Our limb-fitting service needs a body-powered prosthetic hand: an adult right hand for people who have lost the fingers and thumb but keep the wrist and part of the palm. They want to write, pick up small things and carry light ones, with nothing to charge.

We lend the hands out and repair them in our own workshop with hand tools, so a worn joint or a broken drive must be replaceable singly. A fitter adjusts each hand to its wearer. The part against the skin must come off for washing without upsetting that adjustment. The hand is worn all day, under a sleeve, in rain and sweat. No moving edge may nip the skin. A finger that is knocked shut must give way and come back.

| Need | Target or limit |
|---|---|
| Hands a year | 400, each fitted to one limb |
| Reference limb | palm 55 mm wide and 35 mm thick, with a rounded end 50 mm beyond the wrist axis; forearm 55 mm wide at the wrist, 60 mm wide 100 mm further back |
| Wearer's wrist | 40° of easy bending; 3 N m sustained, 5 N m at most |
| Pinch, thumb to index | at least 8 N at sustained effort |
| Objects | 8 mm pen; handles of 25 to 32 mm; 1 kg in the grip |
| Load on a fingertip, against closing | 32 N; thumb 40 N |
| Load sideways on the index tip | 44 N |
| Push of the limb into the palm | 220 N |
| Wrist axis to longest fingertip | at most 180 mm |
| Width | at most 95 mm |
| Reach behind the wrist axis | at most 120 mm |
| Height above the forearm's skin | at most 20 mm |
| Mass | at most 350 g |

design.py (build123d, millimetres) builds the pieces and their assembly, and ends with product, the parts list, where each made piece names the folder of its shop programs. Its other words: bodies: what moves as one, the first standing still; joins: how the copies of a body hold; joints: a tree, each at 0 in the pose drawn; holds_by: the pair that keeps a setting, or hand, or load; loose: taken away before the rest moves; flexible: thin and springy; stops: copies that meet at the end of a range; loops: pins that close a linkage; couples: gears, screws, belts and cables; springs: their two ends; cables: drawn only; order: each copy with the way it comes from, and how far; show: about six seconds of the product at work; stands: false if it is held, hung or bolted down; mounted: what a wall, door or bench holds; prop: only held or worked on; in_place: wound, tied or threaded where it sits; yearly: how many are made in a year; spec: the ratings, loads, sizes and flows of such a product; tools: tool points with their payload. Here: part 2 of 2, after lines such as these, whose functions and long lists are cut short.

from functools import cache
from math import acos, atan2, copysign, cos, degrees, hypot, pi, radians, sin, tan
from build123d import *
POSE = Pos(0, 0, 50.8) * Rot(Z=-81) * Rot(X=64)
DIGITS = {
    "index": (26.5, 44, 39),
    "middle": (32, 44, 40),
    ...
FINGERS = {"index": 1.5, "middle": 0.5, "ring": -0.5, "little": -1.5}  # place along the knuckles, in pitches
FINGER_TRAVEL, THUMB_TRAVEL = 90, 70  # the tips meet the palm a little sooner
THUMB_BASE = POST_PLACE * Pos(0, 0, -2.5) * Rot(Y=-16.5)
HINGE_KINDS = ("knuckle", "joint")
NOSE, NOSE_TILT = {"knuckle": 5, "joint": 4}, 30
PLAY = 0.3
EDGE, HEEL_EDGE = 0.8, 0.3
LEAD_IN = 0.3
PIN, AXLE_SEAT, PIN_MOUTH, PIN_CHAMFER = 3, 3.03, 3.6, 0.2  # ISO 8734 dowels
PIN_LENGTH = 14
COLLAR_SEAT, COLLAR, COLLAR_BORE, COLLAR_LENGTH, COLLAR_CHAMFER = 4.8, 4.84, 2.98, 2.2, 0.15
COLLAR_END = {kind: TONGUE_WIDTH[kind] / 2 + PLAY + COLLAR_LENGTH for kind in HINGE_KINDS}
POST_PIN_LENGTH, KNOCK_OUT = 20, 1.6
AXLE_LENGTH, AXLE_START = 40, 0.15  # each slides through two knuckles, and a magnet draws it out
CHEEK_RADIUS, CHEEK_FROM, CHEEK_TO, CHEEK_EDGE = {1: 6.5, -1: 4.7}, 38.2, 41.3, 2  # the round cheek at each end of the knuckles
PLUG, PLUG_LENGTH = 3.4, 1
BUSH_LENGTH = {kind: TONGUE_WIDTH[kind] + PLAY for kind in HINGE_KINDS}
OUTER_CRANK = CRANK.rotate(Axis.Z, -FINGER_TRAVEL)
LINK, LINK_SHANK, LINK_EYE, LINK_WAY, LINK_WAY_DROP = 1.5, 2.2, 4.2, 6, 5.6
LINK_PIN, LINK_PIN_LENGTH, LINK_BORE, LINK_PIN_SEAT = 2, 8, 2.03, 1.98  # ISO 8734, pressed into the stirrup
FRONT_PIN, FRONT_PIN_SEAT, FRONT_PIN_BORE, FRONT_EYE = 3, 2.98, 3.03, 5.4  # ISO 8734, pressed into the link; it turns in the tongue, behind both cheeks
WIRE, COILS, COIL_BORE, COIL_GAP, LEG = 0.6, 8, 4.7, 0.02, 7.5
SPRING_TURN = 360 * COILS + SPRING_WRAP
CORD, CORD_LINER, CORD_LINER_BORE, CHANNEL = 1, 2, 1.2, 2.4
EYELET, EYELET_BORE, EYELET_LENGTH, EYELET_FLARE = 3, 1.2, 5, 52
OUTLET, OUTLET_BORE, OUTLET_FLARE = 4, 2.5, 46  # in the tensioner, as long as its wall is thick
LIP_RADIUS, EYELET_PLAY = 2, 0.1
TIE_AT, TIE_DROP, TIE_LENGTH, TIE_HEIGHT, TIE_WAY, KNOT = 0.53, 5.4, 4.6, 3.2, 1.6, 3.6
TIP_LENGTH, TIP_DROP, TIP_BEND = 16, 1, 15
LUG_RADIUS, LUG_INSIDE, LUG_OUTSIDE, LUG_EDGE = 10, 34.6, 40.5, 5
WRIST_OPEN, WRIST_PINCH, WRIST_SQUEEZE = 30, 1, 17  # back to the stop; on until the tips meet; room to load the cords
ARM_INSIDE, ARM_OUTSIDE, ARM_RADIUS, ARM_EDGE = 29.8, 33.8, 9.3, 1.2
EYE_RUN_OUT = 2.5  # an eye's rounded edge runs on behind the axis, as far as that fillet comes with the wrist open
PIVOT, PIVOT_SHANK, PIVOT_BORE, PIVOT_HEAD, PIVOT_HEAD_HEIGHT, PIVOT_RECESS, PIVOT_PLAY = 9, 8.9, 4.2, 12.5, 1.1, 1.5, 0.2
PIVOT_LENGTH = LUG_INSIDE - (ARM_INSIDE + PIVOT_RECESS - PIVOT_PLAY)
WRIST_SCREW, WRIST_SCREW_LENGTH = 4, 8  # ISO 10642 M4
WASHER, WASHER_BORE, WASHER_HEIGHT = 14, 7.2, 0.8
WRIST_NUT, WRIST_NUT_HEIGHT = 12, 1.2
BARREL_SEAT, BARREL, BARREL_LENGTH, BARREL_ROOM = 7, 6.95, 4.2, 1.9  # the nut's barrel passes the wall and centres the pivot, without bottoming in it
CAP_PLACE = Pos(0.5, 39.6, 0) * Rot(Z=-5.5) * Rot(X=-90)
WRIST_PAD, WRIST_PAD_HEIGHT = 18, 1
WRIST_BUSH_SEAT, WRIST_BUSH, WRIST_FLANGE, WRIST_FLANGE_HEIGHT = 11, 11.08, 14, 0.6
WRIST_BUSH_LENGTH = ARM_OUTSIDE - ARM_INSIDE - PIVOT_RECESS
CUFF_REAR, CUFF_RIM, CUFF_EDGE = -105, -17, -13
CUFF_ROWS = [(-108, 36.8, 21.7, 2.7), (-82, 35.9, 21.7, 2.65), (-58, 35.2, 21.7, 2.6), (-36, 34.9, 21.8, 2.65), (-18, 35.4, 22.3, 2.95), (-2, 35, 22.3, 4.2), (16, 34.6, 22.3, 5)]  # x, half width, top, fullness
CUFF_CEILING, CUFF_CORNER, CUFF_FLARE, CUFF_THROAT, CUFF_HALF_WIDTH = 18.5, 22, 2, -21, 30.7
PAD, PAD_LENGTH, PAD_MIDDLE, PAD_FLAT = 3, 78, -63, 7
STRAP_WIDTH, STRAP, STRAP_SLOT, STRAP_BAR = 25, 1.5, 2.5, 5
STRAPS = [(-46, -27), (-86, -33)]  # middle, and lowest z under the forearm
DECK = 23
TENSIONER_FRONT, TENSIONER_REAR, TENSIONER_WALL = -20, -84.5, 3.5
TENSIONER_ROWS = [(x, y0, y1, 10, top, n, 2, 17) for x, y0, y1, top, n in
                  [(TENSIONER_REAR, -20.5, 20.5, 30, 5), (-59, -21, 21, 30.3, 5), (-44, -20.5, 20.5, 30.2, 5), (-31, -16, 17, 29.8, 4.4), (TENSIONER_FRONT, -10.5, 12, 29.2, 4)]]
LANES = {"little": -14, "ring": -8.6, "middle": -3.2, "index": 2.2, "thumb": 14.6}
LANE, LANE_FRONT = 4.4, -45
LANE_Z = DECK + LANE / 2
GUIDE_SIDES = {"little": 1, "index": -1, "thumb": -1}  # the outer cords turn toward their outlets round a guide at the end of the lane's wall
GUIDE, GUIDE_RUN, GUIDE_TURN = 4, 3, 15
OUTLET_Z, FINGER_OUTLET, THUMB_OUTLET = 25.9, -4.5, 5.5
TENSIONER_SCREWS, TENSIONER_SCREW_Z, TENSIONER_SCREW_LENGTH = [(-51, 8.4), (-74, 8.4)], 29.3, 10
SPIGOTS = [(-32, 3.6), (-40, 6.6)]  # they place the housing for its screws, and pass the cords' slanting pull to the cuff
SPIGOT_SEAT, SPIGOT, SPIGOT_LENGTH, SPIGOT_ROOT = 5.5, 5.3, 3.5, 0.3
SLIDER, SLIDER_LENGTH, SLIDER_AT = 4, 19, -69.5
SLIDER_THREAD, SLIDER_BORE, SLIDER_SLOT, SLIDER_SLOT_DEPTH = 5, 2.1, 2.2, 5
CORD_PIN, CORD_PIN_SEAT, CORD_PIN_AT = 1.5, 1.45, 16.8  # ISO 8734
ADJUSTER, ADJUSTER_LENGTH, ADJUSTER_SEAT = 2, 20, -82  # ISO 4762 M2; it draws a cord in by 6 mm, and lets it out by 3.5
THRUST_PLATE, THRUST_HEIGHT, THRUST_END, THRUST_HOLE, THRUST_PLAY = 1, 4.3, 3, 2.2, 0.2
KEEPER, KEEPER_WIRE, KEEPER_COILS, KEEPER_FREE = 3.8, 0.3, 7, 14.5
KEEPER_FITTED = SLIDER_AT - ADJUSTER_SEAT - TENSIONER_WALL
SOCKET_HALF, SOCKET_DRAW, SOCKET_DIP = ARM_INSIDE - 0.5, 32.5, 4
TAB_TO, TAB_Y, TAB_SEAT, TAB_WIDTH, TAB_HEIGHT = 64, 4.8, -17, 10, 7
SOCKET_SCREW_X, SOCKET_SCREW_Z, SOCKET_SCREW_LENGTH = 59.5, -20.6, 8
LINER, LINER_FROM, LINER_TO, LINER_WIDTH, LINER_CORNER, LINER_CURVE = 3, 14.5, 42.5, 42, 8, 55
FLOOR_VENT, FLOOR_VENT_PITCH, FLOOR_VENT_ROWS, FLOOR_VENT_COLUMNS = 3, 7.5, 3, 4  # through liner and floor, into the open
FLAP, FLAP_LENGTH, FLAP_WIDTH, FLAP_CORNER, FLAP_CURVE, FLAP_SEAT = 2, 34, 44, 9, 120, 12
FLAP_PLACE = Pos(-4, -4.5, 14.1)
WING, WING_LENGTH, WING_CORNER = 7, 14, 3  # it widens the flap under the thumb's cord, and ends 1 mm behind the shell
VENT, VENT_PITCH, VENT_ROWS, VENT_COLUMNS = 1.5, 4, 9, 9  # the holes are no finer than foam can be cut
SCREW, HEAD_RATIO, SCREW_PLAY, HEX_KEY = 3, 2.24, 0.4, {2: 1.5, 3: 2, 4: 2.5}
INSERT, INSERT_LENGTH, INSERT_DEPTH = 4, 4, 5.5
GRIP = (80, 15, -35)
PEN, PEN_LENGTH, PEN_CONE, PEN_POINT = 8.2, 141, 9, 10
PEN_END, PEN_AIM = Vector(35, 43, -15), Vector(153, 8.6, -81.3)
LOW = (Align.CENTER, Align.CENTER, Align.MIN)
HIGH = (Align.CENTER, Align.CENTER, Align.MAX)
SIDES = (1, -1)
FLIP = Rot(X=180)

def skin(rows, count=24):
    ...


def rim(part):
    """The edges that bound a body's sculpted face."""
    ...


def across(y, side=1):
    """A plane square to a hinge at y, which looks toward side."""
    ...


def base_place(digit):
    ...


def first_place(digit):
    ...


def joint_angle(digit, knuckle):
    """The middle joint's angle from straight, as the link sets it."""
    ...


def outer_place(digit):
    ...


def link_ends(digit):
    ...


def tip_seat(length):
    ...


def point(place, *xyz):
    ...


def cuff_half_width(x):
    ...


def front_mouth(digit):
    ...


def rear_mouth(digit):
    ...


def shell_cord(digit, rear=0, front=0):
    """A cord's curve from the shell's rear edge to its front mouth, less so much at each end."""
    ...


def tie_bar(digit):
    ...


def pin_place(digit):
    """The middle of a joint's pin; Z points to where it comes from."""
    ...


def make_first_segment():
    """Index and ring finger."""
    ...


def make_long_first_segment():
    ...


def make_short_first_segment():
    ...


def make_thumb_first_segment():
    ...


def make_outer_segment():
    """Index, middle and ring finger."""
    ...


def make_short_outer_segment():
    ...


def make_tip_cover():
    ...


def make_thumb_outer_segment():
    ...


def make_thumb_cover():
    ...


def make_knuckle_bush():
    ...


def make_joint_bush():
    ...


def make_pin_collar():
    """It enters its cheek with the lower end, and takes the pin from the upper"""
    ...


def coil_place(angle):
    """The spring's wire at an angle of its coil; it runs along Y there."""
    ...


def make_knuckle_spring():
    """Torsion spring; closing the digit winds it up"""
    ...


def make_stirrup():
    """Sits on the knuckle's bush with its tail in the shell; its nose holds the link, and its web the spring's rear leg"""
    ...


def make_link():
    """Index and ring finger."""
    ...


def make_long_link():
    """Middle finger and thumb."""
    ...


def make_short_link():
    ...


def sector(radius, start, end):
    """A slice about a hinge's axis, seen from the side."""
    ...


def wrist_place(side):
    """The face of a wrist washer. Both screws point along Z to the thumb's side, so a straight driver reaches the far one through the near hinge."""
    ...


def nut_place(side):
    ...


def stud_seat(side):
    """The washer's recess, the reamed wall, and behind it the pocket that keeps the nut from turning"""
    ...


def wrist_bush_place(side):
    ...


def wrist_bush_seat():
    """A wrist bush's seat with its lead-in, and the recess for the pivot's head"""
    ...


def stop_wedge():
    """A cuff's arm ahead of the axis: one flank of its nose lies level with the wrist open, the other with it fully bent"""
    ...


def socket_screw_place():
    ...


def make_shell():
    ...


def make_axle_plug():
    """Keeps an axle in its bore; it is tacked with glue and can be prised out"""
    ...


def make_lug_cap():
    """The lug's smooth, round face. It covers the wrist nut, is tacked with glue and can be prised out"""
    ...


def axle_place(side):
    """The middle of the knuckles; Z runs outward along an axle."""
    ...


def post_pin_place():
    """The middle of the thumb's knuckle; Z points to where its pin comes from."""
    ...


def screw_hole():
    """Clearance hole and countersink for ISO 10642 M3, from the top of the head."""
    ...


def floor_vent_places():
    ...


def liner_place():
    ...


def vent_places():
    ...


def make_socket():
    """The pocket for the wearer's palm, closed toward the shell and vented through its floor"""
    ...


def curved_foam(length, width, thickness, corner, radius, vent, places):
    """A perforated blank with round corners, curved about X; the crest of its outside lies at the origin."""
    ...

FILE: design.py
def make_socket_liner():
    """Closed-cell foam where the palm presses to close the hand"""
    return curved_foam(LINER_TO - LINER_FROM, LINER_WIDTH, LINER, LINER_CORNER, LINER_CURVE, FLOOR_VENT, floor_vent_places())


def make_wrist_flap():
    """Perforated foam, glued under the shell's rear edge; behind the shell, a wing reaches on under the thumb's cord"""
    near, far = (90 - degrees(reach / (FLAP_CURVE - FLAP / 2)) for reach in (FLAP_WIDTH / 2, FLAP_WIDTH / 2 + WING))
    with BuildPart() as flap:
        with BuildSketch(Plane.YZ):
            with Locations((0, -FLAP_CURVE)):
                add(sector(FLAP_CURVE, far, near))
                Circle(FLAP_CURVE - FLAP, mode=Mode.SUBTRACT)
        extrude(amount=WING_LENGTH / 2, both=True)
        corners = [edge for edge in edges().filter_by(GeomType.LINE).sort_by(Axis.Y) if abs(edge.length - FLAP) < 0.01]
        fillet(corners[-2:], WING_CORNER)
        add(curved_foam(FLAP_LENGTH, FLAP_WIDTH, FLAP, FLAP_CORNER, FLAP_CURVE, VENT, vent_places()))
    return flap.part


def flap_seat():
    """The recess in the shell for the flap's front end"""
    half = degrees((FLAP_WIDTH / 2 + PLAY) / (FLAP_CURVE - FLAP / 2))
    with BuildPart() as strip:
        with BuildSketch(Plane.YZ.offset(FLAP_LENGTH / 2 + PLAY)):
            with Locations((0, -FLAP_CURVE)):
                add(sector(FLAP_CURVE, 90 - half, 90 + half))
                Circle(FLAP_CURVE - 3 * FLAP, mode=Mode.SUBTRACT)
        extrude(amount=-FLAP_SEAT)
    return strip.part


# ---- Wrist, cuff and tensioner

def make_wrist_pivot():
    """Flanged journal; it sits on the nut's barrel and bears on the washer, and its head lies sunk"""
    with BuildPart() as pivot:
        Cylinder(PIVOT_HEAD / 2, PIVOT_HEAD_HEIGHT, align=HIGH)
        Cylinder(PIVOT_SHANK / 2, PIVOT_LENGTH, align=LOW)
        ends = edges().filter_by(GeomType.CIRCLE).sort_by(Axis.Z)
        chamfer([ends[0], ends[-1]], LEAD_IN)
        with Locations(Pos(0, 0, -PIVOT_HEAD_HEIGHT) * Rot(X=180)):
            CounterSinkHole(PIVOT_BORE / 2, HEAD_RATIO * WRIST_SCREW / 2, counter_sink_angle=90)
        with Locations((0, 0, PIVOT_LENGTH)):
            Hole(BARREL_SEAT / 2, BARREL_ROOM)
    return pivot.part


def make_wrist_nut():
    """Sleeve nut; its hexagon flange lies behind the wall that it clamps"""
    with BuildPart() as nut:
        Cylinder(BARREL / 2, BARREL_LENGTH, align=HIGH)
        chamfer(edges().sort_by(Axis.Z)[0], LEAD_IN)
        with BuildSketch():
            RegularPolygon(WRIST_NUT / 2, 6, major_radius=False)
        extrude(amount=WRIST_NUT_HEIGHT)
        Hole(WRIST_SCREW / 2)
    return nut.part


def make_wrist_washer():
    """Spreads the pivot's shoulder over the wall, and takes the thrust of the bush's flange"""
    with BuildPart() as washer:
        Cylinder(WASHER / 2, WASHER_HEIGHT, align=LOW)
        Hole(WASHER_BORE / 2)
    return washer.part


def make_wrist_pad():
    """Foam between a hinge and the wrist bone, glued by its rim to the cuff's arm"""
    with BuildPart() as pad:
        Cylinder(WRIST_PAD / 2, WRIST_PAD_HEIGHT, align=LOW)
    return pad.part


def make_wrist_bush():
    """Flanged plain bearing, in the cuff's arm on the thumb's side and in the shell's lug on the other"""
    with BuildPart() as bush:
        Cylinder(WRIST_BUSH / 2, WRIST_BUSH_LENGTH, align=LOW)
        chamfer(edges().sort_by(Axis.Z)[-1], LEAD_IN)
        Cylinder(WRIST_FLANGE / 2, WRIST_FLANGE_HEIGHT, align=HIGH)
        Hole(PIVOT / 2)
    return bush.part


@cache
def tensioner_skin():
    with BuildPart() as body:
        add(skin(TENSIONER_ROWS, 32))
        fillet(rim(body.part), EDGE)
    return body.part


def cuff_section(x, half_width, corner):
    with BuildSketch(Plane.YZ.offset(x)) as section:
        with Locations((0, CUFF_CEILING)):
            RectangleRounded(2 * half_width, 100, corner, align=(Align.CENTER, Align.MAX))
    return section.sketch.face()


def make_cuff():
    with BuildPart() as cuff:
        add(skin([(x, -half, half, -60, top, n, 4, CUFF_CEILING - CUFF_CORNER) for x, half, top, n in CUFF_ROWS], 48))
        with BuildSketch(Plane.XZ):  # the rim sweeps down and forward into the arms
            with BuildLine():
                FilletPolyline((CUFF_RIM, 40), (CUFF_REAR, 40), (CUFF_REAR, CUFF_EDGE), (-26, CUFF_EDGE), (0, -ARM_RADIUS), radius=5)
                ThreePointArc((0, -ARM_RADIUS), (ARM_RADIUS, 0), (0, ARM_RADIUS))
                FilletPolyline((0, ARM_RADIUS), (CUFF_RIM, ARM_RADIUS), (CUFF_RIM, 40), radius=10)
            make_face()
        extrude(amount=50, both=True, mode=Mode.INTERSECT)
        fillet(rim(cuff.part), ARM_EDGE)
        add(tensioner_skin().split(Plane.XY.offset(DECK), Keep.BOTTOM))
        behind = CUFF_REAR - 5
        loft([cuff_section(behind, cuff_half_width(behind), CUFF_CORNER), cuff_section(CUFF_THROAT, CUFF_HALF_WIDTH, CUFF_CORNER),
              cuff_section(-ARM_RADIUS, ARM_INSIDE, 9), cuff_section(18, ARM_INSIDE, 9)], ruled=True, mode=Mode.SUBTRACT)
        split(bisect_by=Plane.YZ, keep=Keep.BOTTOM)
        with BuildSketch(Plane.YZ):  # the arms' outer edges clear the fillets at the lugs' roots
            with Locations((0, ARM_RADIUS)):
                Rectangle(2 * LUG_INSIDE, 2 * ARM_EDGE)
            RectangleRounded(2 * ARM_OUTSIDE, 2 * ARM_RADIUS, ARM_EDGE, mode=Mode.SUBTRACT)
        extrude(amount=-EYE_RUN_OUT, mode=Mode.SUBTRACT)
        add([stop_wedge(), stop_wedge().mirror(Plane.XZ)])
        with Locations([across(side * ARM_OUTSIDE, side) for side in SIDES]):
            Cone(LUG_RADIUS + 1, LUG_RADIUS + 6, 2, align=LOW, mode=Mode.SUBTRACT)
        add([wrist_bush_place(1) * wrist_bush_seat(), stud_seat(-1)], mode=Mode.SUBTRACT)
        with BuildSketch(Plane.XZ):  # slots for 25 mm straps
            with Locations([(x, CUFF_EDGE + STRAP_BAR + STRAP_SLOT / 2) for x, _ in STRAPS]):
                SlotCenterToCenter(STRAP_WIDTH, STRAP_SLOT)
        extrude(amount=50, both=True, mode=Mode.SUBTRACT)
        with Locations([(x, y, DECK) for x, y in TENSIONER_SCREWS]):
            Hole(INSERT / 2, INSERT_DEPTH)
        with Locations([(x, y, DECK) for x, y in SPIGOTS]):
            CounterSinkHole(SPIGOT_SEAT / 2, SPIGOT_SEAT / 2 + SPIGOT_ROOT, counter_sink_angle=90)
    return cuff.part


def outlet_y(digit):
    return THUMB_OUTLET if digit == "thumb" else FINGER_OUTLET


def outlet_places():
    return [Plane.YZ.offset(TENSIONER_FRONT) * Pos(y, OUTLET_Z) for y in (FINGER_OUTLET, THUMB_OUTLET)]


def make_tensioner():
    """Housing with a lane for each cord's slider; two funnels lead to the outlets."""
    rear, front = ADJUSTER_SEAT + TENSIONER_WALL, TENSIONER_FRONT - TENSIONER_WALL
    pitch = LANES["index"] - LANES["middle"]
    with BuildPart() as housing:
        add(tensioner_skin())
        split(bisect_by=Plane.XY.offset(DECK))
        with BuildSketch(Plane.XY.offset(DECK)):
            with Locations([(rear, y) for y in LANES.values()]):
                Rectangle(LANE_FRONT - rear, LANE, align=(Align.MIN, Align.CENTER))
            with Locations([(ADJUSTER_SEAT, y) for y in LANES.values()]):  # the screws' heads lie sunk, so that no sleeve catches
                Rectangle(ADJUSTER_SEAT - TENSIONER_REAR, LANE, align=(Align.MAX, Align.CENTER))
            for low, high in (("little", "index"), ("thumb", "thumb")):
                Polygon((LANE_FRONT, LANES[low] - LANE / 2), (front, outlet_y(low) - LANE / 2),
                        (front, outlet_y(low) + LANE / 2), (LANE_FRONT, LANES[high] + LANE / 2), align=None)
            with Locations([Pos(LANE_FRONT, LANES[digit] + side * pitch / 2) * Rot(Z=side * GUIDE_TURN) for digit, side in GUIDE_SIDES.items()]):
                with Locations((GUIDE_RUN / 2, 0)):
                    SlotCenterToCenter(GUIDE_RUN, GUIDE, mode=Mode.SUBTRACT)
            with Locations((ADJUSTER_SEAT + THRUST_PLATE, (LANES["little"] + LANES["thumb"]) / 2)):
                Rectangle(THRUST_PLATE + THRUST_PLAY, LANES["thumb"] - LANES["little"] + 2 * (THRUST_END + THRUST_PLAY), align=(Align.MAX, Align.CENTER))
        extrude(amount=LANE, mode=Mode.SUBTRACT)
        with Locations(outlet_places()):
            Cylinder((OUTLET + EYELET_PLAY) / 2, TENSIONER_WALL, align=HIGH, mode=Mode.SUBTRACT)
        with Locations([Plane.YZ.offset(rear) * Pos(y, LANE_Z) for y in LANES.values()]):
            Cylinder(ADJUSTER / 2 + 0.2, TENSIONER_WALL, align=HIGH, mode=Mode.SUBTRACT)
        with Locations([(x, y, TENSIONER_SCREW_Z) for x, y in TENSIONER_SCREWS]):
            add(screw_hole(), mode=Mode.SUBTRACT)
        with Locations([(x, y, DECK) for x, y in SPIGOTS]):
            Cylinder(SPIGOT / 2, SPIGOT_LENGTH, align=HIGH)
        fillet(edges(Select.LAST).filter_by(GeomType.CIRCLE).group_by(Axis.Z)[-1], SPIGOT_ROOT)
        chamfer(edges().group_by(Axis.Z)[0], EDGE)
    return housing.part


def make_thrust_plate():
    """Spreads the pull of the adjusting screws' heads over the housing's rear wall"""
    with BuildPart() as plate:
        with BuildSketch():
            with Locations(((LANES["little"] + LANES["thumb"]) / 2, 0)):
                RectangleRounded(LANES["thumb"] - LANES["little"] + 2 * THRUST_END, THRUST_HEIGHT, EDGE)
            with Locations([(y, 0) for y in LANES.values()]):
                Circle(THRUST_HOLE / 2, mode=Mode.SUBTRACT)
        extrude(amount=THRUST_PLATE)
    return plate.part


def make_slider():
    """The adjusting screw comes in from behind; the cord's spliced eye lies round a pin in the fork"""
    with BuildPart() as slider:
        Box(SLIDER_LENGTH, SLIDER, SLIDER, align=(Align.MIN, Align.CENTER, Align.CENTER))
        with Locations(Plane.YZ.offset(SLIDER_LENGTH)):
            Box(SLIDER_SLOT, SLIDER, SLIDER_SLOT_DEPTH, align=HIGH, mode=Mode.SUBTRACT)
            CounterBoreHole(ADJUSTER / 2, SLIDER_BORE / 2, SLIDER_LENGTH - SLIDER_THREAD)
        with Locations(Pos(CORD_PIN_AT, 0, 0) * across(SLIDER / 2).location):
            Hole(CORD_PIN_SEAT / 2)
    return slider.part


def make_keeper_spring():
    """Presses the slider forward, so that its screw stays seated and set while the cord is slack"""
    with BuildPart() as spring:
        Cylinder(KEEPER / 2, KEEPER_FITTED, align=LOW)
        Hole(KEEPER / 2 - KEEPER_WIRE)
    return spring.part


def make_cuff_pad():
    """Foam under one half of the cuff"""
    with BuildPart() as pad:
        with BuildSketch(Plane.YZ):
            add(sector(CUFF_CORNER, 0, 90))
            Circle(CUFF_CORNER - PAD, mode=Mode.SUBTRACT)
            with Locations((0, CUFF_CORNER)):
                Rectangle(PAD_FLAT, PAD, align=(Align.MAX, Align.MAX))
        extrude(amount=PAD_LENGTH / 2, both=True)
    return pad.part


# ---- Bought pieces

def strap(x, bottom):
    """Passes under the forearm and through both slots of the cuff, and closes on itself at each end, so that it comes off for washing"""
    inside, outside = cuff_half_width(x + STRAP_WIDTH / 2), cuff_half_width(x - STRAP_WIDTH / 2) + 3.5
    top, neck = CUFF_EDGE + STRAP_BAR, CUFF_EDGE - STRAP
    with BuildPart() as band:  # the tails that lie back on it are left out
        with BuildSketch(Plane.YZ):
            with Locations((0, neck + 3)):
                Ellipse(inside + 2 * STRAP, neck + 3 - bottom)
                Ellipse(inside, neck + 3 - bottom - STRAP, mode=Mode.SUBTRACT)
            split(bisect_by=Plane.XZ.offset(-CUFF_EDGE))
            with Locations([(side * (inside + outside) / 2, top - STRAP_BAR / 2) for side in (1, -1)]):
                RectangleRounded(outside - inside + 2 * STRAP, STRAP_BAR + 2 * STRAP, STRAP)
                Rectangle(outside - inside, STRAP_BAR, mode=Mode.SUBTRACT)
        extrude(amount=STRAP_WIDTH / 2, both=True)
    return band.part


def make_front_strap():
    return strap(*STRAPS[0])


def make_rear_strap():
    return strap(*STRAPS[1])


def eyelet(size, bore, length, flare):
    """A ceramic thread guide with a rounded lip at each end; its face is at z = 0"""
    lip = LIP_RADIUS * sin(radians(flare))
    with BuildPart() as guide:
        with BuildSketch(Plane.XZ):
            with BuildLine():
                upper = CenterArc((bore / 2 + LIP_RADIUS, -lip), LIP_RADIUS, 180, -flare)
                lower = CenterArc((bore / 2 + LIP_RADIUS, lip - length), LIP_RADIUS, 180, flare)
                Polyline(upper @ 1, (size / 2, 0), (size / 2, -length), lower @ 1)
                Line(upper @ 0, lower @ 0)
            make_face()
        revolve(axis=Axis.Z)
    return guide.part


def make_cord_eyelet():
    return eyelet(EYELET, EYELET_BORE, EYELET_LENGTH, EYELET_FLARE)


def make_outlet_eyelet():
    return eyelet(OUTLET, OUTLET_BORE, TENSIONER_WALL, OUTLET_FLARE)

def liner_path(digit):
    """A liner's ends nest in the inner lips of its eyelets, which centre it and shut it in."""
    return shell_cord(digit, EYELET_LENGTH - LEAD_IN, EYELET_LENGTH - LEAD_IN)


def cord_liner(digit):
    """Liner tube as for Bowden cables, cut square and pushed in from the knuckle"""
    path = liner_path(digit)
    with BuildPart() as tube:
        with BuildSketch(Plane(path @ 0, z_dir=path % 0)):
            Circle(CORD_LINER / 2)
            Circle(CORD_LINER_BORE / 2, mode=Mode.SUBTRACT)
        sweep(path=path)
    return tube.part


def make_index_cord_liner():
    return cord_liner("index")


def make_middle_cord_liner():
    return cord_liner("middle")


def make_ring_cord_liner():
    return cord_liner("ring")


def make_little_cord_liner():
    return cord_liner("little")


def make_thumb_cord_liner():
    return cord_liner("thumb")


def dowel(size, length):
    with BuildPart() as pin:
        Cylinder(size / 2, length, align=LOW)
        chamfer(edges().filter_by(GeomType.CIRCLE), PIN_CHAMFER)
    return pin.part


def make_joint_pin():
    return dowel(PIN, PIN_LENGTH)


def make_post_pin():
    return dowel(PIN, POST_PIN_LENGTH)


def make_knuckle_axle():
    return dowel(PIN, AXLE_LENGTH)


def make_link_pin():
    return dowel(LINK_PIN, LINK_PIN_LENGTH)


def make_front_link_pin():
    return dowel(FRONT_PIN, LINK_PIN_LENGTH)


def make_cord_pin():
    return dowel(CORD_PIN, SLIDER)


def countersunk_screw(size, length):
    with BuildPart() as screw:
        Cylinder(size / 2, length, align=HIGH)
        chamfer(edges().sort_by(Axis.Z)[0], size / 10)
        Cone(size / 2, HEAD_RATIO * size / 2, (HEAD_RATIO - 1) * size / 2, align=HIGH)
        with BuildSketch():
            RegularPolygon(HEX_KEY[size] / 2, 6, major_radius=False)
        extrude(amount=-0.4 * size, mode=Mode.SUBTRACT)
    return screw.part


def make_socket_screw():
    return countersunk_screw(SCREW, SOCKET_SCREW_LENGTH)


def make_tensioner_screw():
    return countersunk_screw(SCREW, TENSIONER_SCREW_LENGTH)


def make_wrist_screw():
    return countersunk_screw(WRIST_SCREW, WRIST_SCREW_LENGTH)


def make_adjusting_screw():
    with BuildPart() as screw:
        Cylinder(ADJUSTER / 2, ADJUSTER_LENGTH, align=HIGH)
        Cylinder(1.9, ADJUSTER, align=LOW)
        with BuildSketch(Plane.XY.offset(ADJUSTER)):
            RegularPolygon(HEX_KEY[ADJUSTER] / 2, 6, major_radius=False)
        extrude(amount=-1.1, mode=Mode.SUBTRACT)
    return screw.part


def make_insert():
    with BuildPart() as insert:
        Cylinder(INSERT / 2, INSERT_LENGTH, align=HIGH)
        Hole(SCREW / 2)
    return insert.part


def make_pen():
    neck = PEN_LENGTH - PEN_POINT
    with BuildPart() as pen:
        with BuildSketch(Plane.XZ):
            Polygon((0, 0), (PEN / 2, 0), (PEN / 2, neck - PEN_CONE), (2.3, neck), (0, neck), align=None)
        revolve(axis=Axis.Z)
        fillet(edges().sort_by(Axis.Z)[0], 1)
    return pen.part


def make_pen_point():
    with BuildPart() as tip:
        Cone(2.2, 0.4, PEN_POINT, align=LOW)
    return tip.part


# ---- Assembly

HINGES = {kind: [POSE * place(digit) for digit in DIGITS] for kind, place in zip(HINGE_KINDS, (first_place, outer_place))}
PEN_PLACE = POSE * Plane(PEN_END, z_dir=PEN_AIM - PEN_END).location
LINER_PLACE = POSE * liner_place()
EYELET_PLACES = [POSE * mouth(digit) for mouth in (rear_mouth, front_mouth) for digit in DIGITS]


def bush_place(kind):
    return across(-BUSH_LENGTH[kind] / 2).location


def collar_places():
    """The far and the near collar of each middle pin, and then those of the post's pin."""
    pins = [*[(outer_place(digit) * pin_place(digit), COLLAR_END["joint"]) for digit in DIGITS], (post_pin_place(), COLLAR_END["knuckle"])]
    return [POSE * place * Pos(0, 0, z) for place, end in pins for z in (-end, end - COLLAR_LENGTH)]


def spring_place(digit):
    return POSE * base_place(digit) * Rot(Y=-90) * across(-coil_place(SPRING_TURN).position.Z / 2).location


def link_place(digit):
    rear, front = link_ends(digit)
    return POSE * Plane(point(rear, 0, -LINK / 2, 0), x_dir=front.position - rear.position, z_dir=Plane(rear).y_dir).location


def pad_place(side):
    return Pos(PAD_MIDDLE, side * (cuff_half_width(PAD_MIDDLE) - CUFF_CORNER), CUFF_CEILING - CUFF_CORNER) * Rot(Z=90 - side * (90 + CUFF_FLARE))


if __name__ == "__main__":
    first, outer, cover = make_first_segment(), make_outer_segment(), make_tip_cover()
    knuckle_bush, knuckle_spring, axle = make_knuckle_bush(), make_knuckle_spring(), make_knuckle_axle()
    joint_bush, pin, plug, cord_pin = make_joint_bush(), make_joint_pin(), make_axle_plug(), make_cord_pin()
    stirrup, finger_link, long_link, link_pin = make_stirrup(), make_link(), make_long_link(), make_link_pin()
    pivot, wrist_bush, wrist_nut, wrist_screw = make_wrist_pivot(), make_wrist_bush(), make_wrist_nut(), make_wrist_screw()
    slider, keeper, adjuster, pad = make_slider(), make_keeper_spring(), make_adjusting_screw(), make_cuff_pad()
    tensioner_screw, insert, collar, front_link_pin = make_tensioner_screw(), make_insert(), make_pin_collar(), make_front_link_pin()
    wrist_washer, wrist_pad, cord_eyelet, outlet_eyelet = make_wrist_washer(), make_wrist_pad(), make_cord_eyelet(), make_outlet_eyelet()
    assembly = Compound(children=[
        POSE * make_cuff(),  # Cuff-1
        POSE * make_shell(),  # Shell-1
        POSE * make_socket(),  # Socket-1
        LINER_PLACE * make_socket_liner(),  # Socket liner-1
        POSE * FLAP_PLACE * make_wrist_flap(),  # Wrist flap-1
        *[POSE * first_place(digit) * first for digit in ("index", "ring")],  # First segment
        POSE * first_place("middle") * make_long_first_segment(),  # Long first segment-1
        POSE * first_place("little") * make_short_first_segment(),  # Short first segment-1
        POSE * first_place("thumb") * make_thumb_first_segment(),  # Thumb first segment-1
        *[POSE * outer_place(digit) * outer for digit in ("index", "middle", "ring")],  # Outer segment
        POSE * outer_place("little") * make_short_outer_segment(),  # Short outer segment-1
        POSE * outer_place("thumb") * make_thumb_outer_segment(),  # Thumb outer segment-1
        *[POSE * outer_place(digit) * tip_seat(DIGITS[digit][1]) * cover for digit in FINGERS],  # Tip cover
        POSE * outer_place("thumb") * make_thumb_cover(),  # Thumb cover-1
        *[hinge * bush_place("knuckle") * knuckle_bush for hinge in HINGES["knuckle"]],  # Knuckle bush
        *[spring_place(digit) * knuckle_spring for digit in DIGITS],  # Knuckle spring
        *[POSE * base_place(digit) * stirrup for digit in DIGITS],  # Stirrup
        *[link_place(digit) * finger_link for digit in ("index", "ring")],  # Link
        *[link_place(digit) * long_link for digit in ("middle", "thumb")],  # Long link
        link_place("little") * make_short_link(),  # Short link-1
        *[POSE * link_ends(digit)[0] * across(-LINK_PIN_LENGTH / 2).location * link_pin for digit in DIGITS],  # Link pin
        *[POSE * link_ends(digit)[1] * across(-LINK_PIN_LENGTH / 2).location * front_link_pin for digit in DIGITS],  # Front link pin
        *[hinge * bush_place("joint") * joint_bush for hinge in HINGES["joint"]],  # Joint bush
        *[POSE * outer_place(digit) * pin_place(digit) * Pos(0, 0, -PIN_LENGTH / 2) * pin for digit in DIGITS],  # Joint pin
        *[place * collar for place in collar_places()],  # Pin collar
        POSE * post_pin_place() * Pos(0, 0, -COLLAR_END["knuckle"]) * make_post_pin(),  # Post pin-1
        *[POSE * axle_place(side) * Pos(0, 0, AXLE_START) * axle for side in SIDES],  # Knuckle axle
        *[POSE * axle_place(side) * Pos(0, 0, CHEEK_TO - PLUG_LENGTH) * plug for side in SIDES],  # Axle plug
        POSE * make_index_cord_liner(),  # Index cord liner-1
        POSE * make_middle_cord_liner(),  # Middle cord liner-1
        POSE * make_ring_cord_liner(),  # Ring cord liner-1
        POSE * make_little_cord_liner(),  # Little cord liner-1
        POSE * make_thumb_cord_liner(),  # Thumb cord liner-1
        *[place * cord_eyelet for place in EYELET_PLACES],  # Cord eyelet
        *[POSE * place * outlet_eyelet for place in outlet_places()],  # Outlet eyelet
        *[POSE * wrist_bush_place(side) * wrist_bush for side in SIDES],  # Wrist bush
        *[POSE * wrist_place(side) * Pos(0, 0, -PIVOT_LENGTH) * pivot for side in SIDES],  # Wrist pivot
        *[POSE * wrist_place(side) * wrist_washer for side in SIDES],  # Wrist washer
        *[POSE * nut_place(side) * wrist_nut for side in SIDES],  # Wrist nut
        *[POSE * across(side * ARM_INSIDE, -side).location * wrist_pad for side in SIDES],  # Wrist pad
        POSE * CAP_PLACE * make_lug_cap(),  # Lug cap-1
        *[POSE * wrist_place(side) * Pos(0, 0, -PIVOT_LENGTH - PIVOT_HEAD_HEIGHT) * FLIP * wrist_screw for side in SIDES],  # Wrist screw
        POSE * socket_screw_place() * make_socket_screw(),  # Socket screw-1
        *[POSE * Pos(x, y, TENSIONER_SCREW_Z) * tensioner_screw for x, y in TENSIONER_SCREWS],  # Tensioner screw
        *[POSE * place * insert for place in (Pos(SOCKET_SCREW_X, TAB_Y, TAB_SEAT) * FLIP, *[Pos(x, y, DECK) for x, y in TENSIONER_SCREWS])],  # Insert
        POSE * make_tensioner(),  # Tensioner-1
        POSE * Pos(ADJUSTER_SEAT, 0, LANE_Z) * Plane.YZ.location * make_thrust_plate(),  # Thrust plate-1
        *[POSE * Pos(SLIDER_AT, LANES[digit], LANE_Z) * slider for digit in DIGITS],  # Slider
        *[POSE * Pos(SLIDER_AT + CORD_PIN_AT, LANES[digit], LANE_Z) * across(-SLIDER / 2).location * cord_pin for digit in DIGITS],  # Cord pin
        *[POSE * Pos(SLIDER_AT, LANES[digit], LANE_Z) * Rot(Y=-90) * keeper for digit in DIGITS],  # Keeper spring
        *[POSE * Pos(ADJUSTER_SEAT, LANES[digit], LANE_Z) * Rot(Y=-90) * adjuster for digit in DIGITS],  # Adjusting screw
        *[POSE * pad_place(side) * pad for side in SIDES],  # Cuff pad
        POSE * Pos(STRAPS[0][0], 0, 0) * make_front_strap(),  # Front strap-1
        POSE * Pos(STRAPS[1][0], 0, 0) * make_rear_strap(),  # Rear strap-1
        PEN_PLACE * make_pen(),  # Pen-1
        PEN_PLACE * Pos(0, 0, PEN_LENGTH - PEN_POINT) * make_pen_point(),  # Pen point-1
    ])


# ---- Product

def at(*xyz, place=POSE):
    return list(point(place, *xyz))


def way(*xyz, place=POSE):
    return list(point(place, *xyz) - place.position)


def put(copies, direction, travel, place=POSE):
    return {"put": copies, "from": way(*direction, place=place), "travel": travel}


def numbered(name, numbers):
    return [f"{name}-{n}" for n in numbers]


def made(name, material, finish):
    return {name: {"folder": name.lower().replace(" ", "_"), "material": material, "finish": finish}}


def bought_dowel(size, length):
    return {"bought": f"ISO8734 {size}x{length} dowel pin, hardened stainless steel C1", "material": "stainless steel 420", "finish": "stainless steel"}


def bought_eyelet(size, bore, length, grams):
    return {"bought": f"thread guide eyelet {size} x {bore} x {length}, polished black alumina", "material": "ceramic", "finish": "black plastic", "grams": grams}


def front_pin_lift(digit):
    """The unpinned first segment is raised and drawn back, until its cheek bares the bore of the link's front pin."""
    bore = OUTER_CRANK.rotate(Axis.Z, -joint_angle(digit, DIGITS[digit][2]) - NOSE_TILT)
    return Vector(-tan(radians(NOSE_TILT / 2)), 0, 1) * (NOSE["joint"] + bore.Y + FRONT_PIN_BORE / 2)


def cord(digit):
    """From the pin in its slider, over the wrist, through its liner and under the knuckle to the bar in the first segment."""
    lane, bar = LANES[digit], tie_bar(digit)
    past_guide = Vector(LANE_FRONT, lane, LANE_Z) + Vector(GUIDE_RUN + CORD, 0).rotate(Axis.Z, copysign(GUIDE_TURN, outlet_y(digit) - lane))
    stations = [("cuff", at(*p)) for p in [
        (SLIDER_AT + CORD_PIN_AT + CORD_PIN / 2, lane, LANE_Z), (LANE_FRONT, lane, LANE_Z), past_guide,
        (TENSIONER_FRONT - TENSIONER_WALL, outlet_y(digit), LANE_Z), (TENSIONER_FRONT, outlet_y(digit), LANE_Z)]]
    stations += [("hand", at(shell_cord(digit) @ (k / 16))) for k in range(17)]
    stations += [(f"{digit} first", at(bar.X - TIE_LENGTH / 2, 0, bar.Y, place=POSE * first_place(digit)))]
    through = []
    for k, (body, p) in enumerate(stations):
        before, after = stations[max(k - 1, 0)][1], stations[min(k + 1, len(stations) - 1)][1]
        through.append([body, p, list((Vector(after) - Vector(before)).normalized())])
    return {"d": CORD, "finish": "grey plastic" if digit == "index" else "#e0d040 plastic", "through": through}


GLOSS = "#0c0c0e paint"
COPIES = {  # first segment, outer segment, cover, link
    "index": ("First segment-1", "Outer segment-1", "Tip cover-1", "Link-1"),
    "middle": ("Long first segment-1", "Outer segment-2", "Tip cover-2", "Long link-1"),
    "ring": ("First segment-2", "Outer segment-3", "Tip cover-3", "Link-2"),
    "little": ("Short first segment-1", "Short outer segment-1", "Tip cover-4", "Short link-1"),
    "thumb": ("Thumb first segment-1", "Thumb outer segment-1", "Thumb cover-1", "Long link-2"),
}
LINERS = [f"{digit.capitalize()} cord liner-1" for digit in DIGITS]
EYELETS = numbered("Cord eyelet", range(1, len(EYELET_PLACES) + 1))
POST_COLLARS = numbered("Pin collar", (2 * len(DIGITS) + 1, 2 * len(DIGITS) + 2))
eyelet_steps = [put([copy], (0, 0, 1), 8, place) for copy, place in zip(EYELETS, EYELET_PLACES)]
bodies, joins, joints, loops, stops, couples, springs, digit_steps = {}, [], [], [], [], [], [], []
for n, (digit, (first_copy, outer_copy, cover_copy, link_copy)) in enumerate(COPIES.items(), 1):
    knuckle, middle = (HINGES[kind][n - 1] for kind in HINGE_KINDS)
    rear, front = (POSE * end for end in link_ends(digit))
    rear_pin, front_pin, pin_way = f"Link pin-{n}", f"Front link pin-{n}", middle * pin_place(digit)
    far_collar, near_collar = numbered("Pin collar", (2 * n - 1, 2 * n))
    bend = DIGITS[digit][2]
    bodies[f"{digit} first"] = [first_copy, f"Knuckle bush-{n}", f"Knuckle spring-{n}", f"Joint pin-{n}", far_collar, near_collar]
    bodies[f"{digit} outer"] = [outer_copy, f"Joint bush-{n}", cover_copy]
    bodies[f"{digit} link"] = [link_copy, front_pin]
    joins += [[collar_copy, copy, "press"] for collar_copy in (far_collar, near_collar) for copy in (first_copy, f"Joint pin-{n}")]
    joins += [[f"Knuckle bush-{n}", first_copy, "press"], [f"Joint bush-{n}", outer_copy, "press"],
              [rear_pin, f"Stirrup-{n}", "press"], [front_pin, link_copy, "press"], [f"Cord pin-{n}", f"Slider-{n}", "press"],
              [cover_copy, outer_copy, "glue"]]
    for kind, hinge, angle, parent, child, parent_copy, child_copy in (
        ("knuckle", knuckle, bend, "hand", f"{digit} first", "Shell-1", first_copy),
        ("joint", middle, joint_angle(digit, bend), f"{digit} first", f"{digit} outer", first_copy, outer_copy),
    ):
        travel = THUMB_TRAVEL if (digit, kind) == ("thumb", "knuckle") else FINGER_TRAVEL
        joints.append({"name": f"{digit} {kind}", "type": "hinge", "on": parent, "moves": child, "at": at(0, 0, 0, place=hinge),
                       "axis": way(0, 1, 0, place=hinge), "range": [-angle, travel - angle]})
        stops.append({"joint": f"{digit} {kind}", "at": -angle, "between": [child_copy, parent_copy]})
    joints.append({"name": f"{digit} link", "type": "hinge", "on": f"{digit} outer", "moves": f"{digit} link", "at": at(0, 0, 0, place=front),
                   "axis": way(0, 1, 0, place=front)})
    loops.append({"between": [f"{digit} link", "hand"], "at": at(0, 0, 0, place=rear), "axis": way(0, 1, 0, place=rear)})
    # The cord's levers grow alike at wrist and knuckle, and a push folds a digit further: a fixed ratio
    couples.append({"follows": f"{digit} knuckle", "drive": "wrist", "ratio": bend / WRIST_OPEN, "cable": True})
    springs.append({"copy": f"Knuckle spring-{n}", "from": ["hand", at(0, -LEG, 0, place=spring_place(digit) * coil_place(0))],
                    "to": [f"{digit} first", at(0, LEG, 0, place=spring_place(digit) * coil_place(SPRING_TURN))]})
    springs.append({"copy": f"Keeper spring-{n}", "from": ["cuff", at(SLIDER_AT - KEEPER_FITTED, LANES[digit], LANE_Z)],
                    "to": ["cuff", at(SLIDER_AT, LANES[digit], LANE_Z)]})
    digit_steps += [
        {"group": f"{digit} stirrup", "steps": [
            {"put": [f"Stirrup-{n}"]},
            put([f"Knuckle spring-{n}"], (0, 0, -1), 15, rear),  # wound on a short slave pin, until the link's pin holds its front leg
            put([link_copy], (1, 0, 0), 10, link_place(digit)),
            put([rear_pin], (0, -1, 0), 12, rear)]},
        {"group": f"{digit} tip", "steps": [
            {"put": [outer_copy]},
            put([f"Joint bush-{n}"], (0, 0, 1), 18, pin_way),
            put([cover_copy], (1, 0, 0), 35, middle if digit == "thumb" else middle * tip_seat(DIGITS[digit][1]))]},
        {"group": digit, "steps": [  # a finished digit holds its own spring's preload
            {"put": [first_copy]},
            {"put": [far_collar], "path": [way(0, 0, 2 * COLLAR_LENGTH, place=pin_way), way(15, 0, 0, place=knuckle)]},  # a mandrel presses it home through the near seat
            put([f"@{digit} stirrup"], (-1, 0, 0), 45, link_place(digit)),
            put([f"@{digit} tip"], (1, 0, 0), 20, middle),
            {**put([front_pin], (0, 0, 1), 15, pin_way), "aside": {copy: way(*front_pin_lift(digit), place=knuckle) for copy in (first_copy, far_collar)}},
            put([f"Knuckle bush-{n}"], (0, -1, 0), 18, knuckle),  # it pushes the slave pin out
            put([near_collar], (0, 0, 1), 10, pin_way),
            put([f"Joint pin-{n}"], (0, 0, 1), 18, pin_way)]},  # a feeler gauge beside the bush keeps the side play
        {"group": f"{digit} slider", "steps": [
            {"put": [f"Slider-{n}"]},
            put([f"Cord pin-{n}"], (0, 1, 0), 8)]}]  # through the eye of its cord

product = {
    "name": "Cord-driven prosthetic hand",
    "yearly": 400,
    "pieces": {
        **made("Cuff", "PA12", GLOSS),
        **made("Shell", "PA12", GLOSS),
        **made("Tensioner", "PA12", GLOSS),
        **made("First segment", "PA12", GLOSS),
        **made("Long first segment", "PA12", GLOSS),
        **made("Short first segment", "PA12", GLOSS),
        **made("Thumb first segment", "PA12", GLOSS),
        **made("Outer segment", "PA12", GLOSS),
        **made("Short outer segment", "PA12", GLOSS),
        **made("Thumb outer segment", "PA12", GLOSS),
        **made("Axle plug", "PA12", GLOSS),
        **made("Lug cap", "PA12", GLOSS),
        **made("Socket", "PA12", "#55585a plastic"),
        **made("Tip cover", "rubber NBR", "#24272a rubber"),
        **made("Thumb cover", "rubber NBR", "#24272a rubber"),
        **made("Knuckle bush", "brass C360", "brass"),
        **made("Joint bush", "brass C360", "brass"),
        **made("Pin collar", "stainless steel 303", "stainless steel"),
        **made("Knuckle spring", "stainless spring steel 301", "blackened steel"),
        **made("Stirrup", "stainless steel 304", "blackened steel"),
        **made("Link", "phosphor bronze", "bronze"),
        **made("Long link", "phosphor bronze", "bronze"),
        **made("Short link", "phosphor bronze", "bronze"),
        **made("Thrust plate", "stainless steel 304", "stainless steel"),
        **made("Wrist pivot", "stainless steel 303", "stainless steel"),
        **made("Wrist washer", "stainless steel 304", "stainless steel"),
        **made("Wrist nut", "brass C360", "brass"),
        **made("Wrist bush", "acetal (POM)", "black plastic"),
        **made("Slider", "brass C360", "brass"),
        **made("Keeper spring", "stainless spring steel 301", "stainless steel"),
        **made("Cuff pad", "foam", "dark grey foam"),
        **made("Wrist pad", "foam", "black foam"),
        **made("Socket liner", "foam", "dark grey foam"),
        **made("Wrist flap", "foam", "#55585a foam"),
        "Knuckle axle": bought_dowel(PIN, AXLE_LENGTH),
        "Joint pin": bought_dowel(PIN, PIN_LENGTH),
        "Post pin": bought_dowel(PIN, POST_PIN_LENGTH),
        "Link pin": bought_dowel(LINK_PIN, LINK_PIN_LENGTH),
        "Front link pin": bought_dowel(FRONT_PIN, LINK_PIN_LENGTH),
        "Cord pin": bought_dowel(CORD_PIN, SLIDER),
        **{f"{digit.capitalize()} cord liner": {"bought": f"acetal liner tube {CORD_LINER} x {CORD_LINER_BORE}, {liner_path(digit).length:.0f} long",
                                                "material": "acetal (POM)", "finish": "black plastic", "flexible": True} for digit in DIGITS},
        "Cord eyelet": bought_eyelet(EYELET, EYELET_BORE, EYELET_LENGTH, 0.1),
        "Outlet eyelet": bought_eyelet(OUTLET, OUTLET_BORE, TENSIONER_WALL, 0.09),
        "Wrist screw": {"bought": f"ISO10642 M{WRIST_SCREW}x{WRIST_SCREW_LENGTH}", "finish": "stainless steel"},
        "Socket screw": {"bought": f"ISO10642 M{SCREW}x{SOCKET_SCREW_LENGTH}", "finish": "stainless steel"},
        "Tensioner screw": {"bought": f"ISO10642 M{SCREW}x{TENSIONER_SCREW_LENGTH}", "finish": "stainless steel"},
        "Adjusting screw": {"bought": f"ISO4762 M{ADJUSTER}x{ADJUSTER_LENGTH}", "finish": "stainless steel"},
        "Insert": {"bought": f"INSERT M{SCREW}x{INSERT_LENGTH}"},
        "Front strap": {"bought": "hook-and-loop strap 25 x 200", "material": "fabric", "finish": "black fabric", "grams": 3},
        "Rear strap": {"bought": "hook-and-loop strap 25 x 220", "material": "fabric", "finish": "black fabric", "grams": 3},
        "Pen": {"bought": "ballpoint stick pen", "material": "PP", "finish": "#8d9296 plastic", "grams": 4, "prop": True},
        "Pen point": {"bought": "ballpoint stick pen", "material": "PP", "finish": "black plastic", "grams": 0.3, "prop": True},
    },
    "bodies": {
        "cuff": ["Cuff-1"],  # with the sliders, which move only when the fitter sets them
        "hand": ["Shell-1", "Socket-1", "Socket liner-1", "Wrist flap-1", "Socket screw-1", "Insert-1", "Post pin-1", *POST_COLLARS, *LINERS, *EYELETS,
                 "Lug cap-1", "Wrist washer-1",
                 "Wrist nut-1", "Wrist pivot-1", "Wrist screw-1", "Wrist bush-2", *numbered("Knuckle axle", (1, 2)), *numbered("Axle plug", (1, 2)),
                 *numbered("Stirrup", range(1, 6)), *numbered("Link pin", range(1, 6))],
        **bodies,
        "pen": ["Pen-1", "Pen point-1"],
    },
    "joins": [
        *joins,
        *[[collar_copy, copy, "press"] for collar_copy in POST_COLLARS for copy in ("Shell-1", "Post pin-1")],
        ["Wrist bush-2", "Shell-1", "press"],
        *[[copy, "Shell-1", "glue"] for copy in ("Lug cap-1", "Wrist flap-1", *numbered("Axle plug", (1, 2)), *EYELETS)],
        ["Wrist bush-1", "Cuff-1", "press"],
        *[[copy, "Tensioner-1", "glue"] for copy in numbered("Outlet eyelet", (1, 2))],
        # The inserts are knurled and melted in
        ["Insert-1", "Socket-1", "press"],
        *[[copy, "Cuff-1", "press"] for copy in numbered("Insert", (2, 3))],
        *[[copy, "Cuff-1", "glue"] for name in ("Cuff pad", "Wrist pad") for copy in numbered(name, (1, 2))],
        # Hook tabs, sewn to both ends of each strap, close it round the cuff's bars; they open by hand
        *[[copy, "Cuff-1", "sew"] for copy in ("Front strap-1", "Rear strap-1")],
        ["Socket liner-1", "Socket-1", "glue"],
    ],
    "joints": [
        # Once the tips meet, cords and covers give a few degrees more under load
        {"name": "wrist", "type": "hinge", "on": "cuff", "moves": "hand", "at": at(0, 0, 0), "axis": way(0, 1, 0),
         "range": [-WRIST_OPEN, WRIST_PINCH], "holds_by": "hand"},
        *joints,
        {"name": "pen", "type": "slide", "on": "cuff", "moves": "pen", "at": at(0, 0, 0, place=PEN_PLACE),
         "axis": way(0, 0, 1, place=PEN_PLACE), "range": [0, PEN_LENGTH], "loose": True},
    ],
    "stops": [{"joint": "wrist", "at": -WRIST_OPEN, "between": ["Shell-1", "Cuff-1"]},
              {"joint": "wrist", "at": WRIST_PINCH, "between": ["Tip cover-1", "Thumb cover-1"]}, *stops],
    "loops": loops,
    "couples": couples,
    "springs": springs,
    # There is no supply, motor or sensor: the wearer's wrist pulls five braided polyethylene cords of 1 mm.
    "cables": [cord(digit) for digit in DIGITS],
    "order": [
        *digit_steps,
        {"group": "socket", "steps": [
            {"put": ["Socket-1"]},
            put(["Insert-1"], (0, 0, -1), 20),
            put(["Socket liner-1"], (-1, 0, 0), 50)]},
        {"group": "tensioner", "steps": [
            {"put": ["Tensioner-1"]},
            put(numbered("Outlet eyelet", (1, 2)), (1, 0, 0), 10),
            put(["Thrust plate-1"], (0, 0, -1), 10),
            *[put([f"@{digit} slider"], (0, 0, -1), 10) for digit in DIGITS],
            put(numbered("Keeper spring", range(1, 6)), (0, 0, -1), 10),
            put(numbered("Adjusting screw", range(1, 6)), (-1, 0, 0), 25)]},
        {"group": "cuff", "steps": [
            {"put": ["Cuff-1"]},
            put(["Wrist bush-1"], (0, 1, 0), 10),
            put(["Wrist washer-2"], (0, -1, 0), 10),  # grease keeps each washer in its recess
            put(numbered("Insert", (2, 3)), (0, 0, 1), 10),
            put(["@tensioner"], (0, 0, 1), 15),
            put(numbered("Tensioner screw", (1, 2)), (0, 0, 1), 15),
            put(numbered("Cuff pad", (1, 2)), (0, 0, -1), 40)]},
        {"put": ["Shell-1"]},
        *[{"put": [copy], "path": [way(0, -4 * side, 0), way(-25, 0, 0)]} for copy, side in zip(("Wrist washer-1", "Wrist bush-2"), SIDES)],
        *eyelet_steps[:len(DIGITS)],
        {"put": LINERS, "in_place": "threaded"},
        *eyelet_steps[len(DIGITS):],
        {"put": POST_COLLARS[:1], "path": [way(0, 0, 2 * COLLAR_LENGTH, place=POSE * post_pin_place()), way(15, 0, 0, place=POSE * THUMB_BASE)]},
        # A stirrup's tail places its digit and holds it on the pin's line.
        put(["@thumb"], (1, 0, 0), 25, POSE * THUMB_BASE),
        put(POST_COLLARS[1:], (0, 0, 1), 10, POSE * post_pin_place()),
        put(["Post pin-1"], (0, 0, 1), 25, POSE * post_pin_place()),
        *[step for n, side in enumerate(SIDES, 1) for step in (
            *[put([f"@{digit}"], (1, 0, 0), 25, POSE * base_place(digit)) for digit in FINGERS if FINGERS[digit] * side > 0],
            put([f"Knuckle axle-{n}"], (0, 0, 1), 45, POSE * axle_place(side)),
            put([f"Axle plug-{n}"], (0, 0, 1), 10, POSE * axle_place(side)))],
        put(["Wrist flap-1"], (-1, 0, -1), 15),
        put(["@cuff"], (-1, 0, 0), 40),
        *[put([f"{name}-{n}"], (0, side, 0), 15) for n in (1, 2) for name, side in (("Wrist nut", 1), ("Wrist pivot", -1), ("Wrist screw", -1))],  # with thread lock
        put(["Lug cap-1"], (0, 0, 1), 10, POSE * CAP_PLACE),
        *[{"put": [f"Wrist pad-{n}"], "path": [way(0, -3 * side, 0), way(0, 0, -40)]} for n, side in enumerate(SIDES, 1)],  # from below, clear of the flap's wing
        # Now each cord is pushed through its liner, tied round its bar, pulled once at full load, and set until the tips meet.
        {"put": ["Front strap-1", "Rear strap-1"], "in_place": "threaded"},
        {"put": ["@socket"], "path": [way(-SOCKET_DRAW, 0, 0), way(-SOCKET_DIP, 0, -SOCKET_DIP), way(0, 0, -70)]},
        put(["Socket screw-1"], (0, 0, -1), 15),
        put(["Pen-1", "Pen point-1"], (0, 0, 1), PEN_LENGTH, PEN_PLACE),
    ],
    "show": [
        {"move": {"pen": PEN_LENGTH}, "seconds": 0.8},
        {"move": {"wrist": -WRIST_OPEN}, "seconds": 1.3},
        {"move": {"wrist": WRIST_PINCH}, "seconds": 1.1},
        {"move": {"wrist": -WRIST_OPEN}, "seconds": 1.1},
        {"move": {"wrist": 0}, "seconds": 1.1},
        {"move": {"pen": 0}, "seconds": 0.8},
    ],
    "stands": False,
    "mounted": ["Cuff-1"],  # strapped to the wearer's forearm
    "tools": [{"on": "Shell-1", "at": at(*GRIP), "payload_kg": 1}],
    "spec": {
        "grams": 260,
        "work": [{"drive": "wrist", "by": "hand", "out": "index knuckle", "travel": DIGITS["index"][2], "newtons": 300}],
        "loads": [
            {"joint": "wrist", "newton_metres": 5},
            {"on": "Socket-1", "newtons": 220, "way": way(0, 0, -1), "at": at(0, 0, 0, place=LINER_PLACE)},
            {"joint": "index knuckle", "newtons": 32},
            {"joint": "index joint", "newtons": 32},
            {"joint": "thumb knuckle", "newtons": 40},
            {"on": "Outer segment-1", "newtons": 44, "way": way(0, -1, 0, place=HINGES["joint"][0]),
             "at": at(TIP_LENGTH / 2, 0, 0, place=HINGES["joint"][0] * tip_seat(DIGITS["index"][1]))},
        ],
    },
}
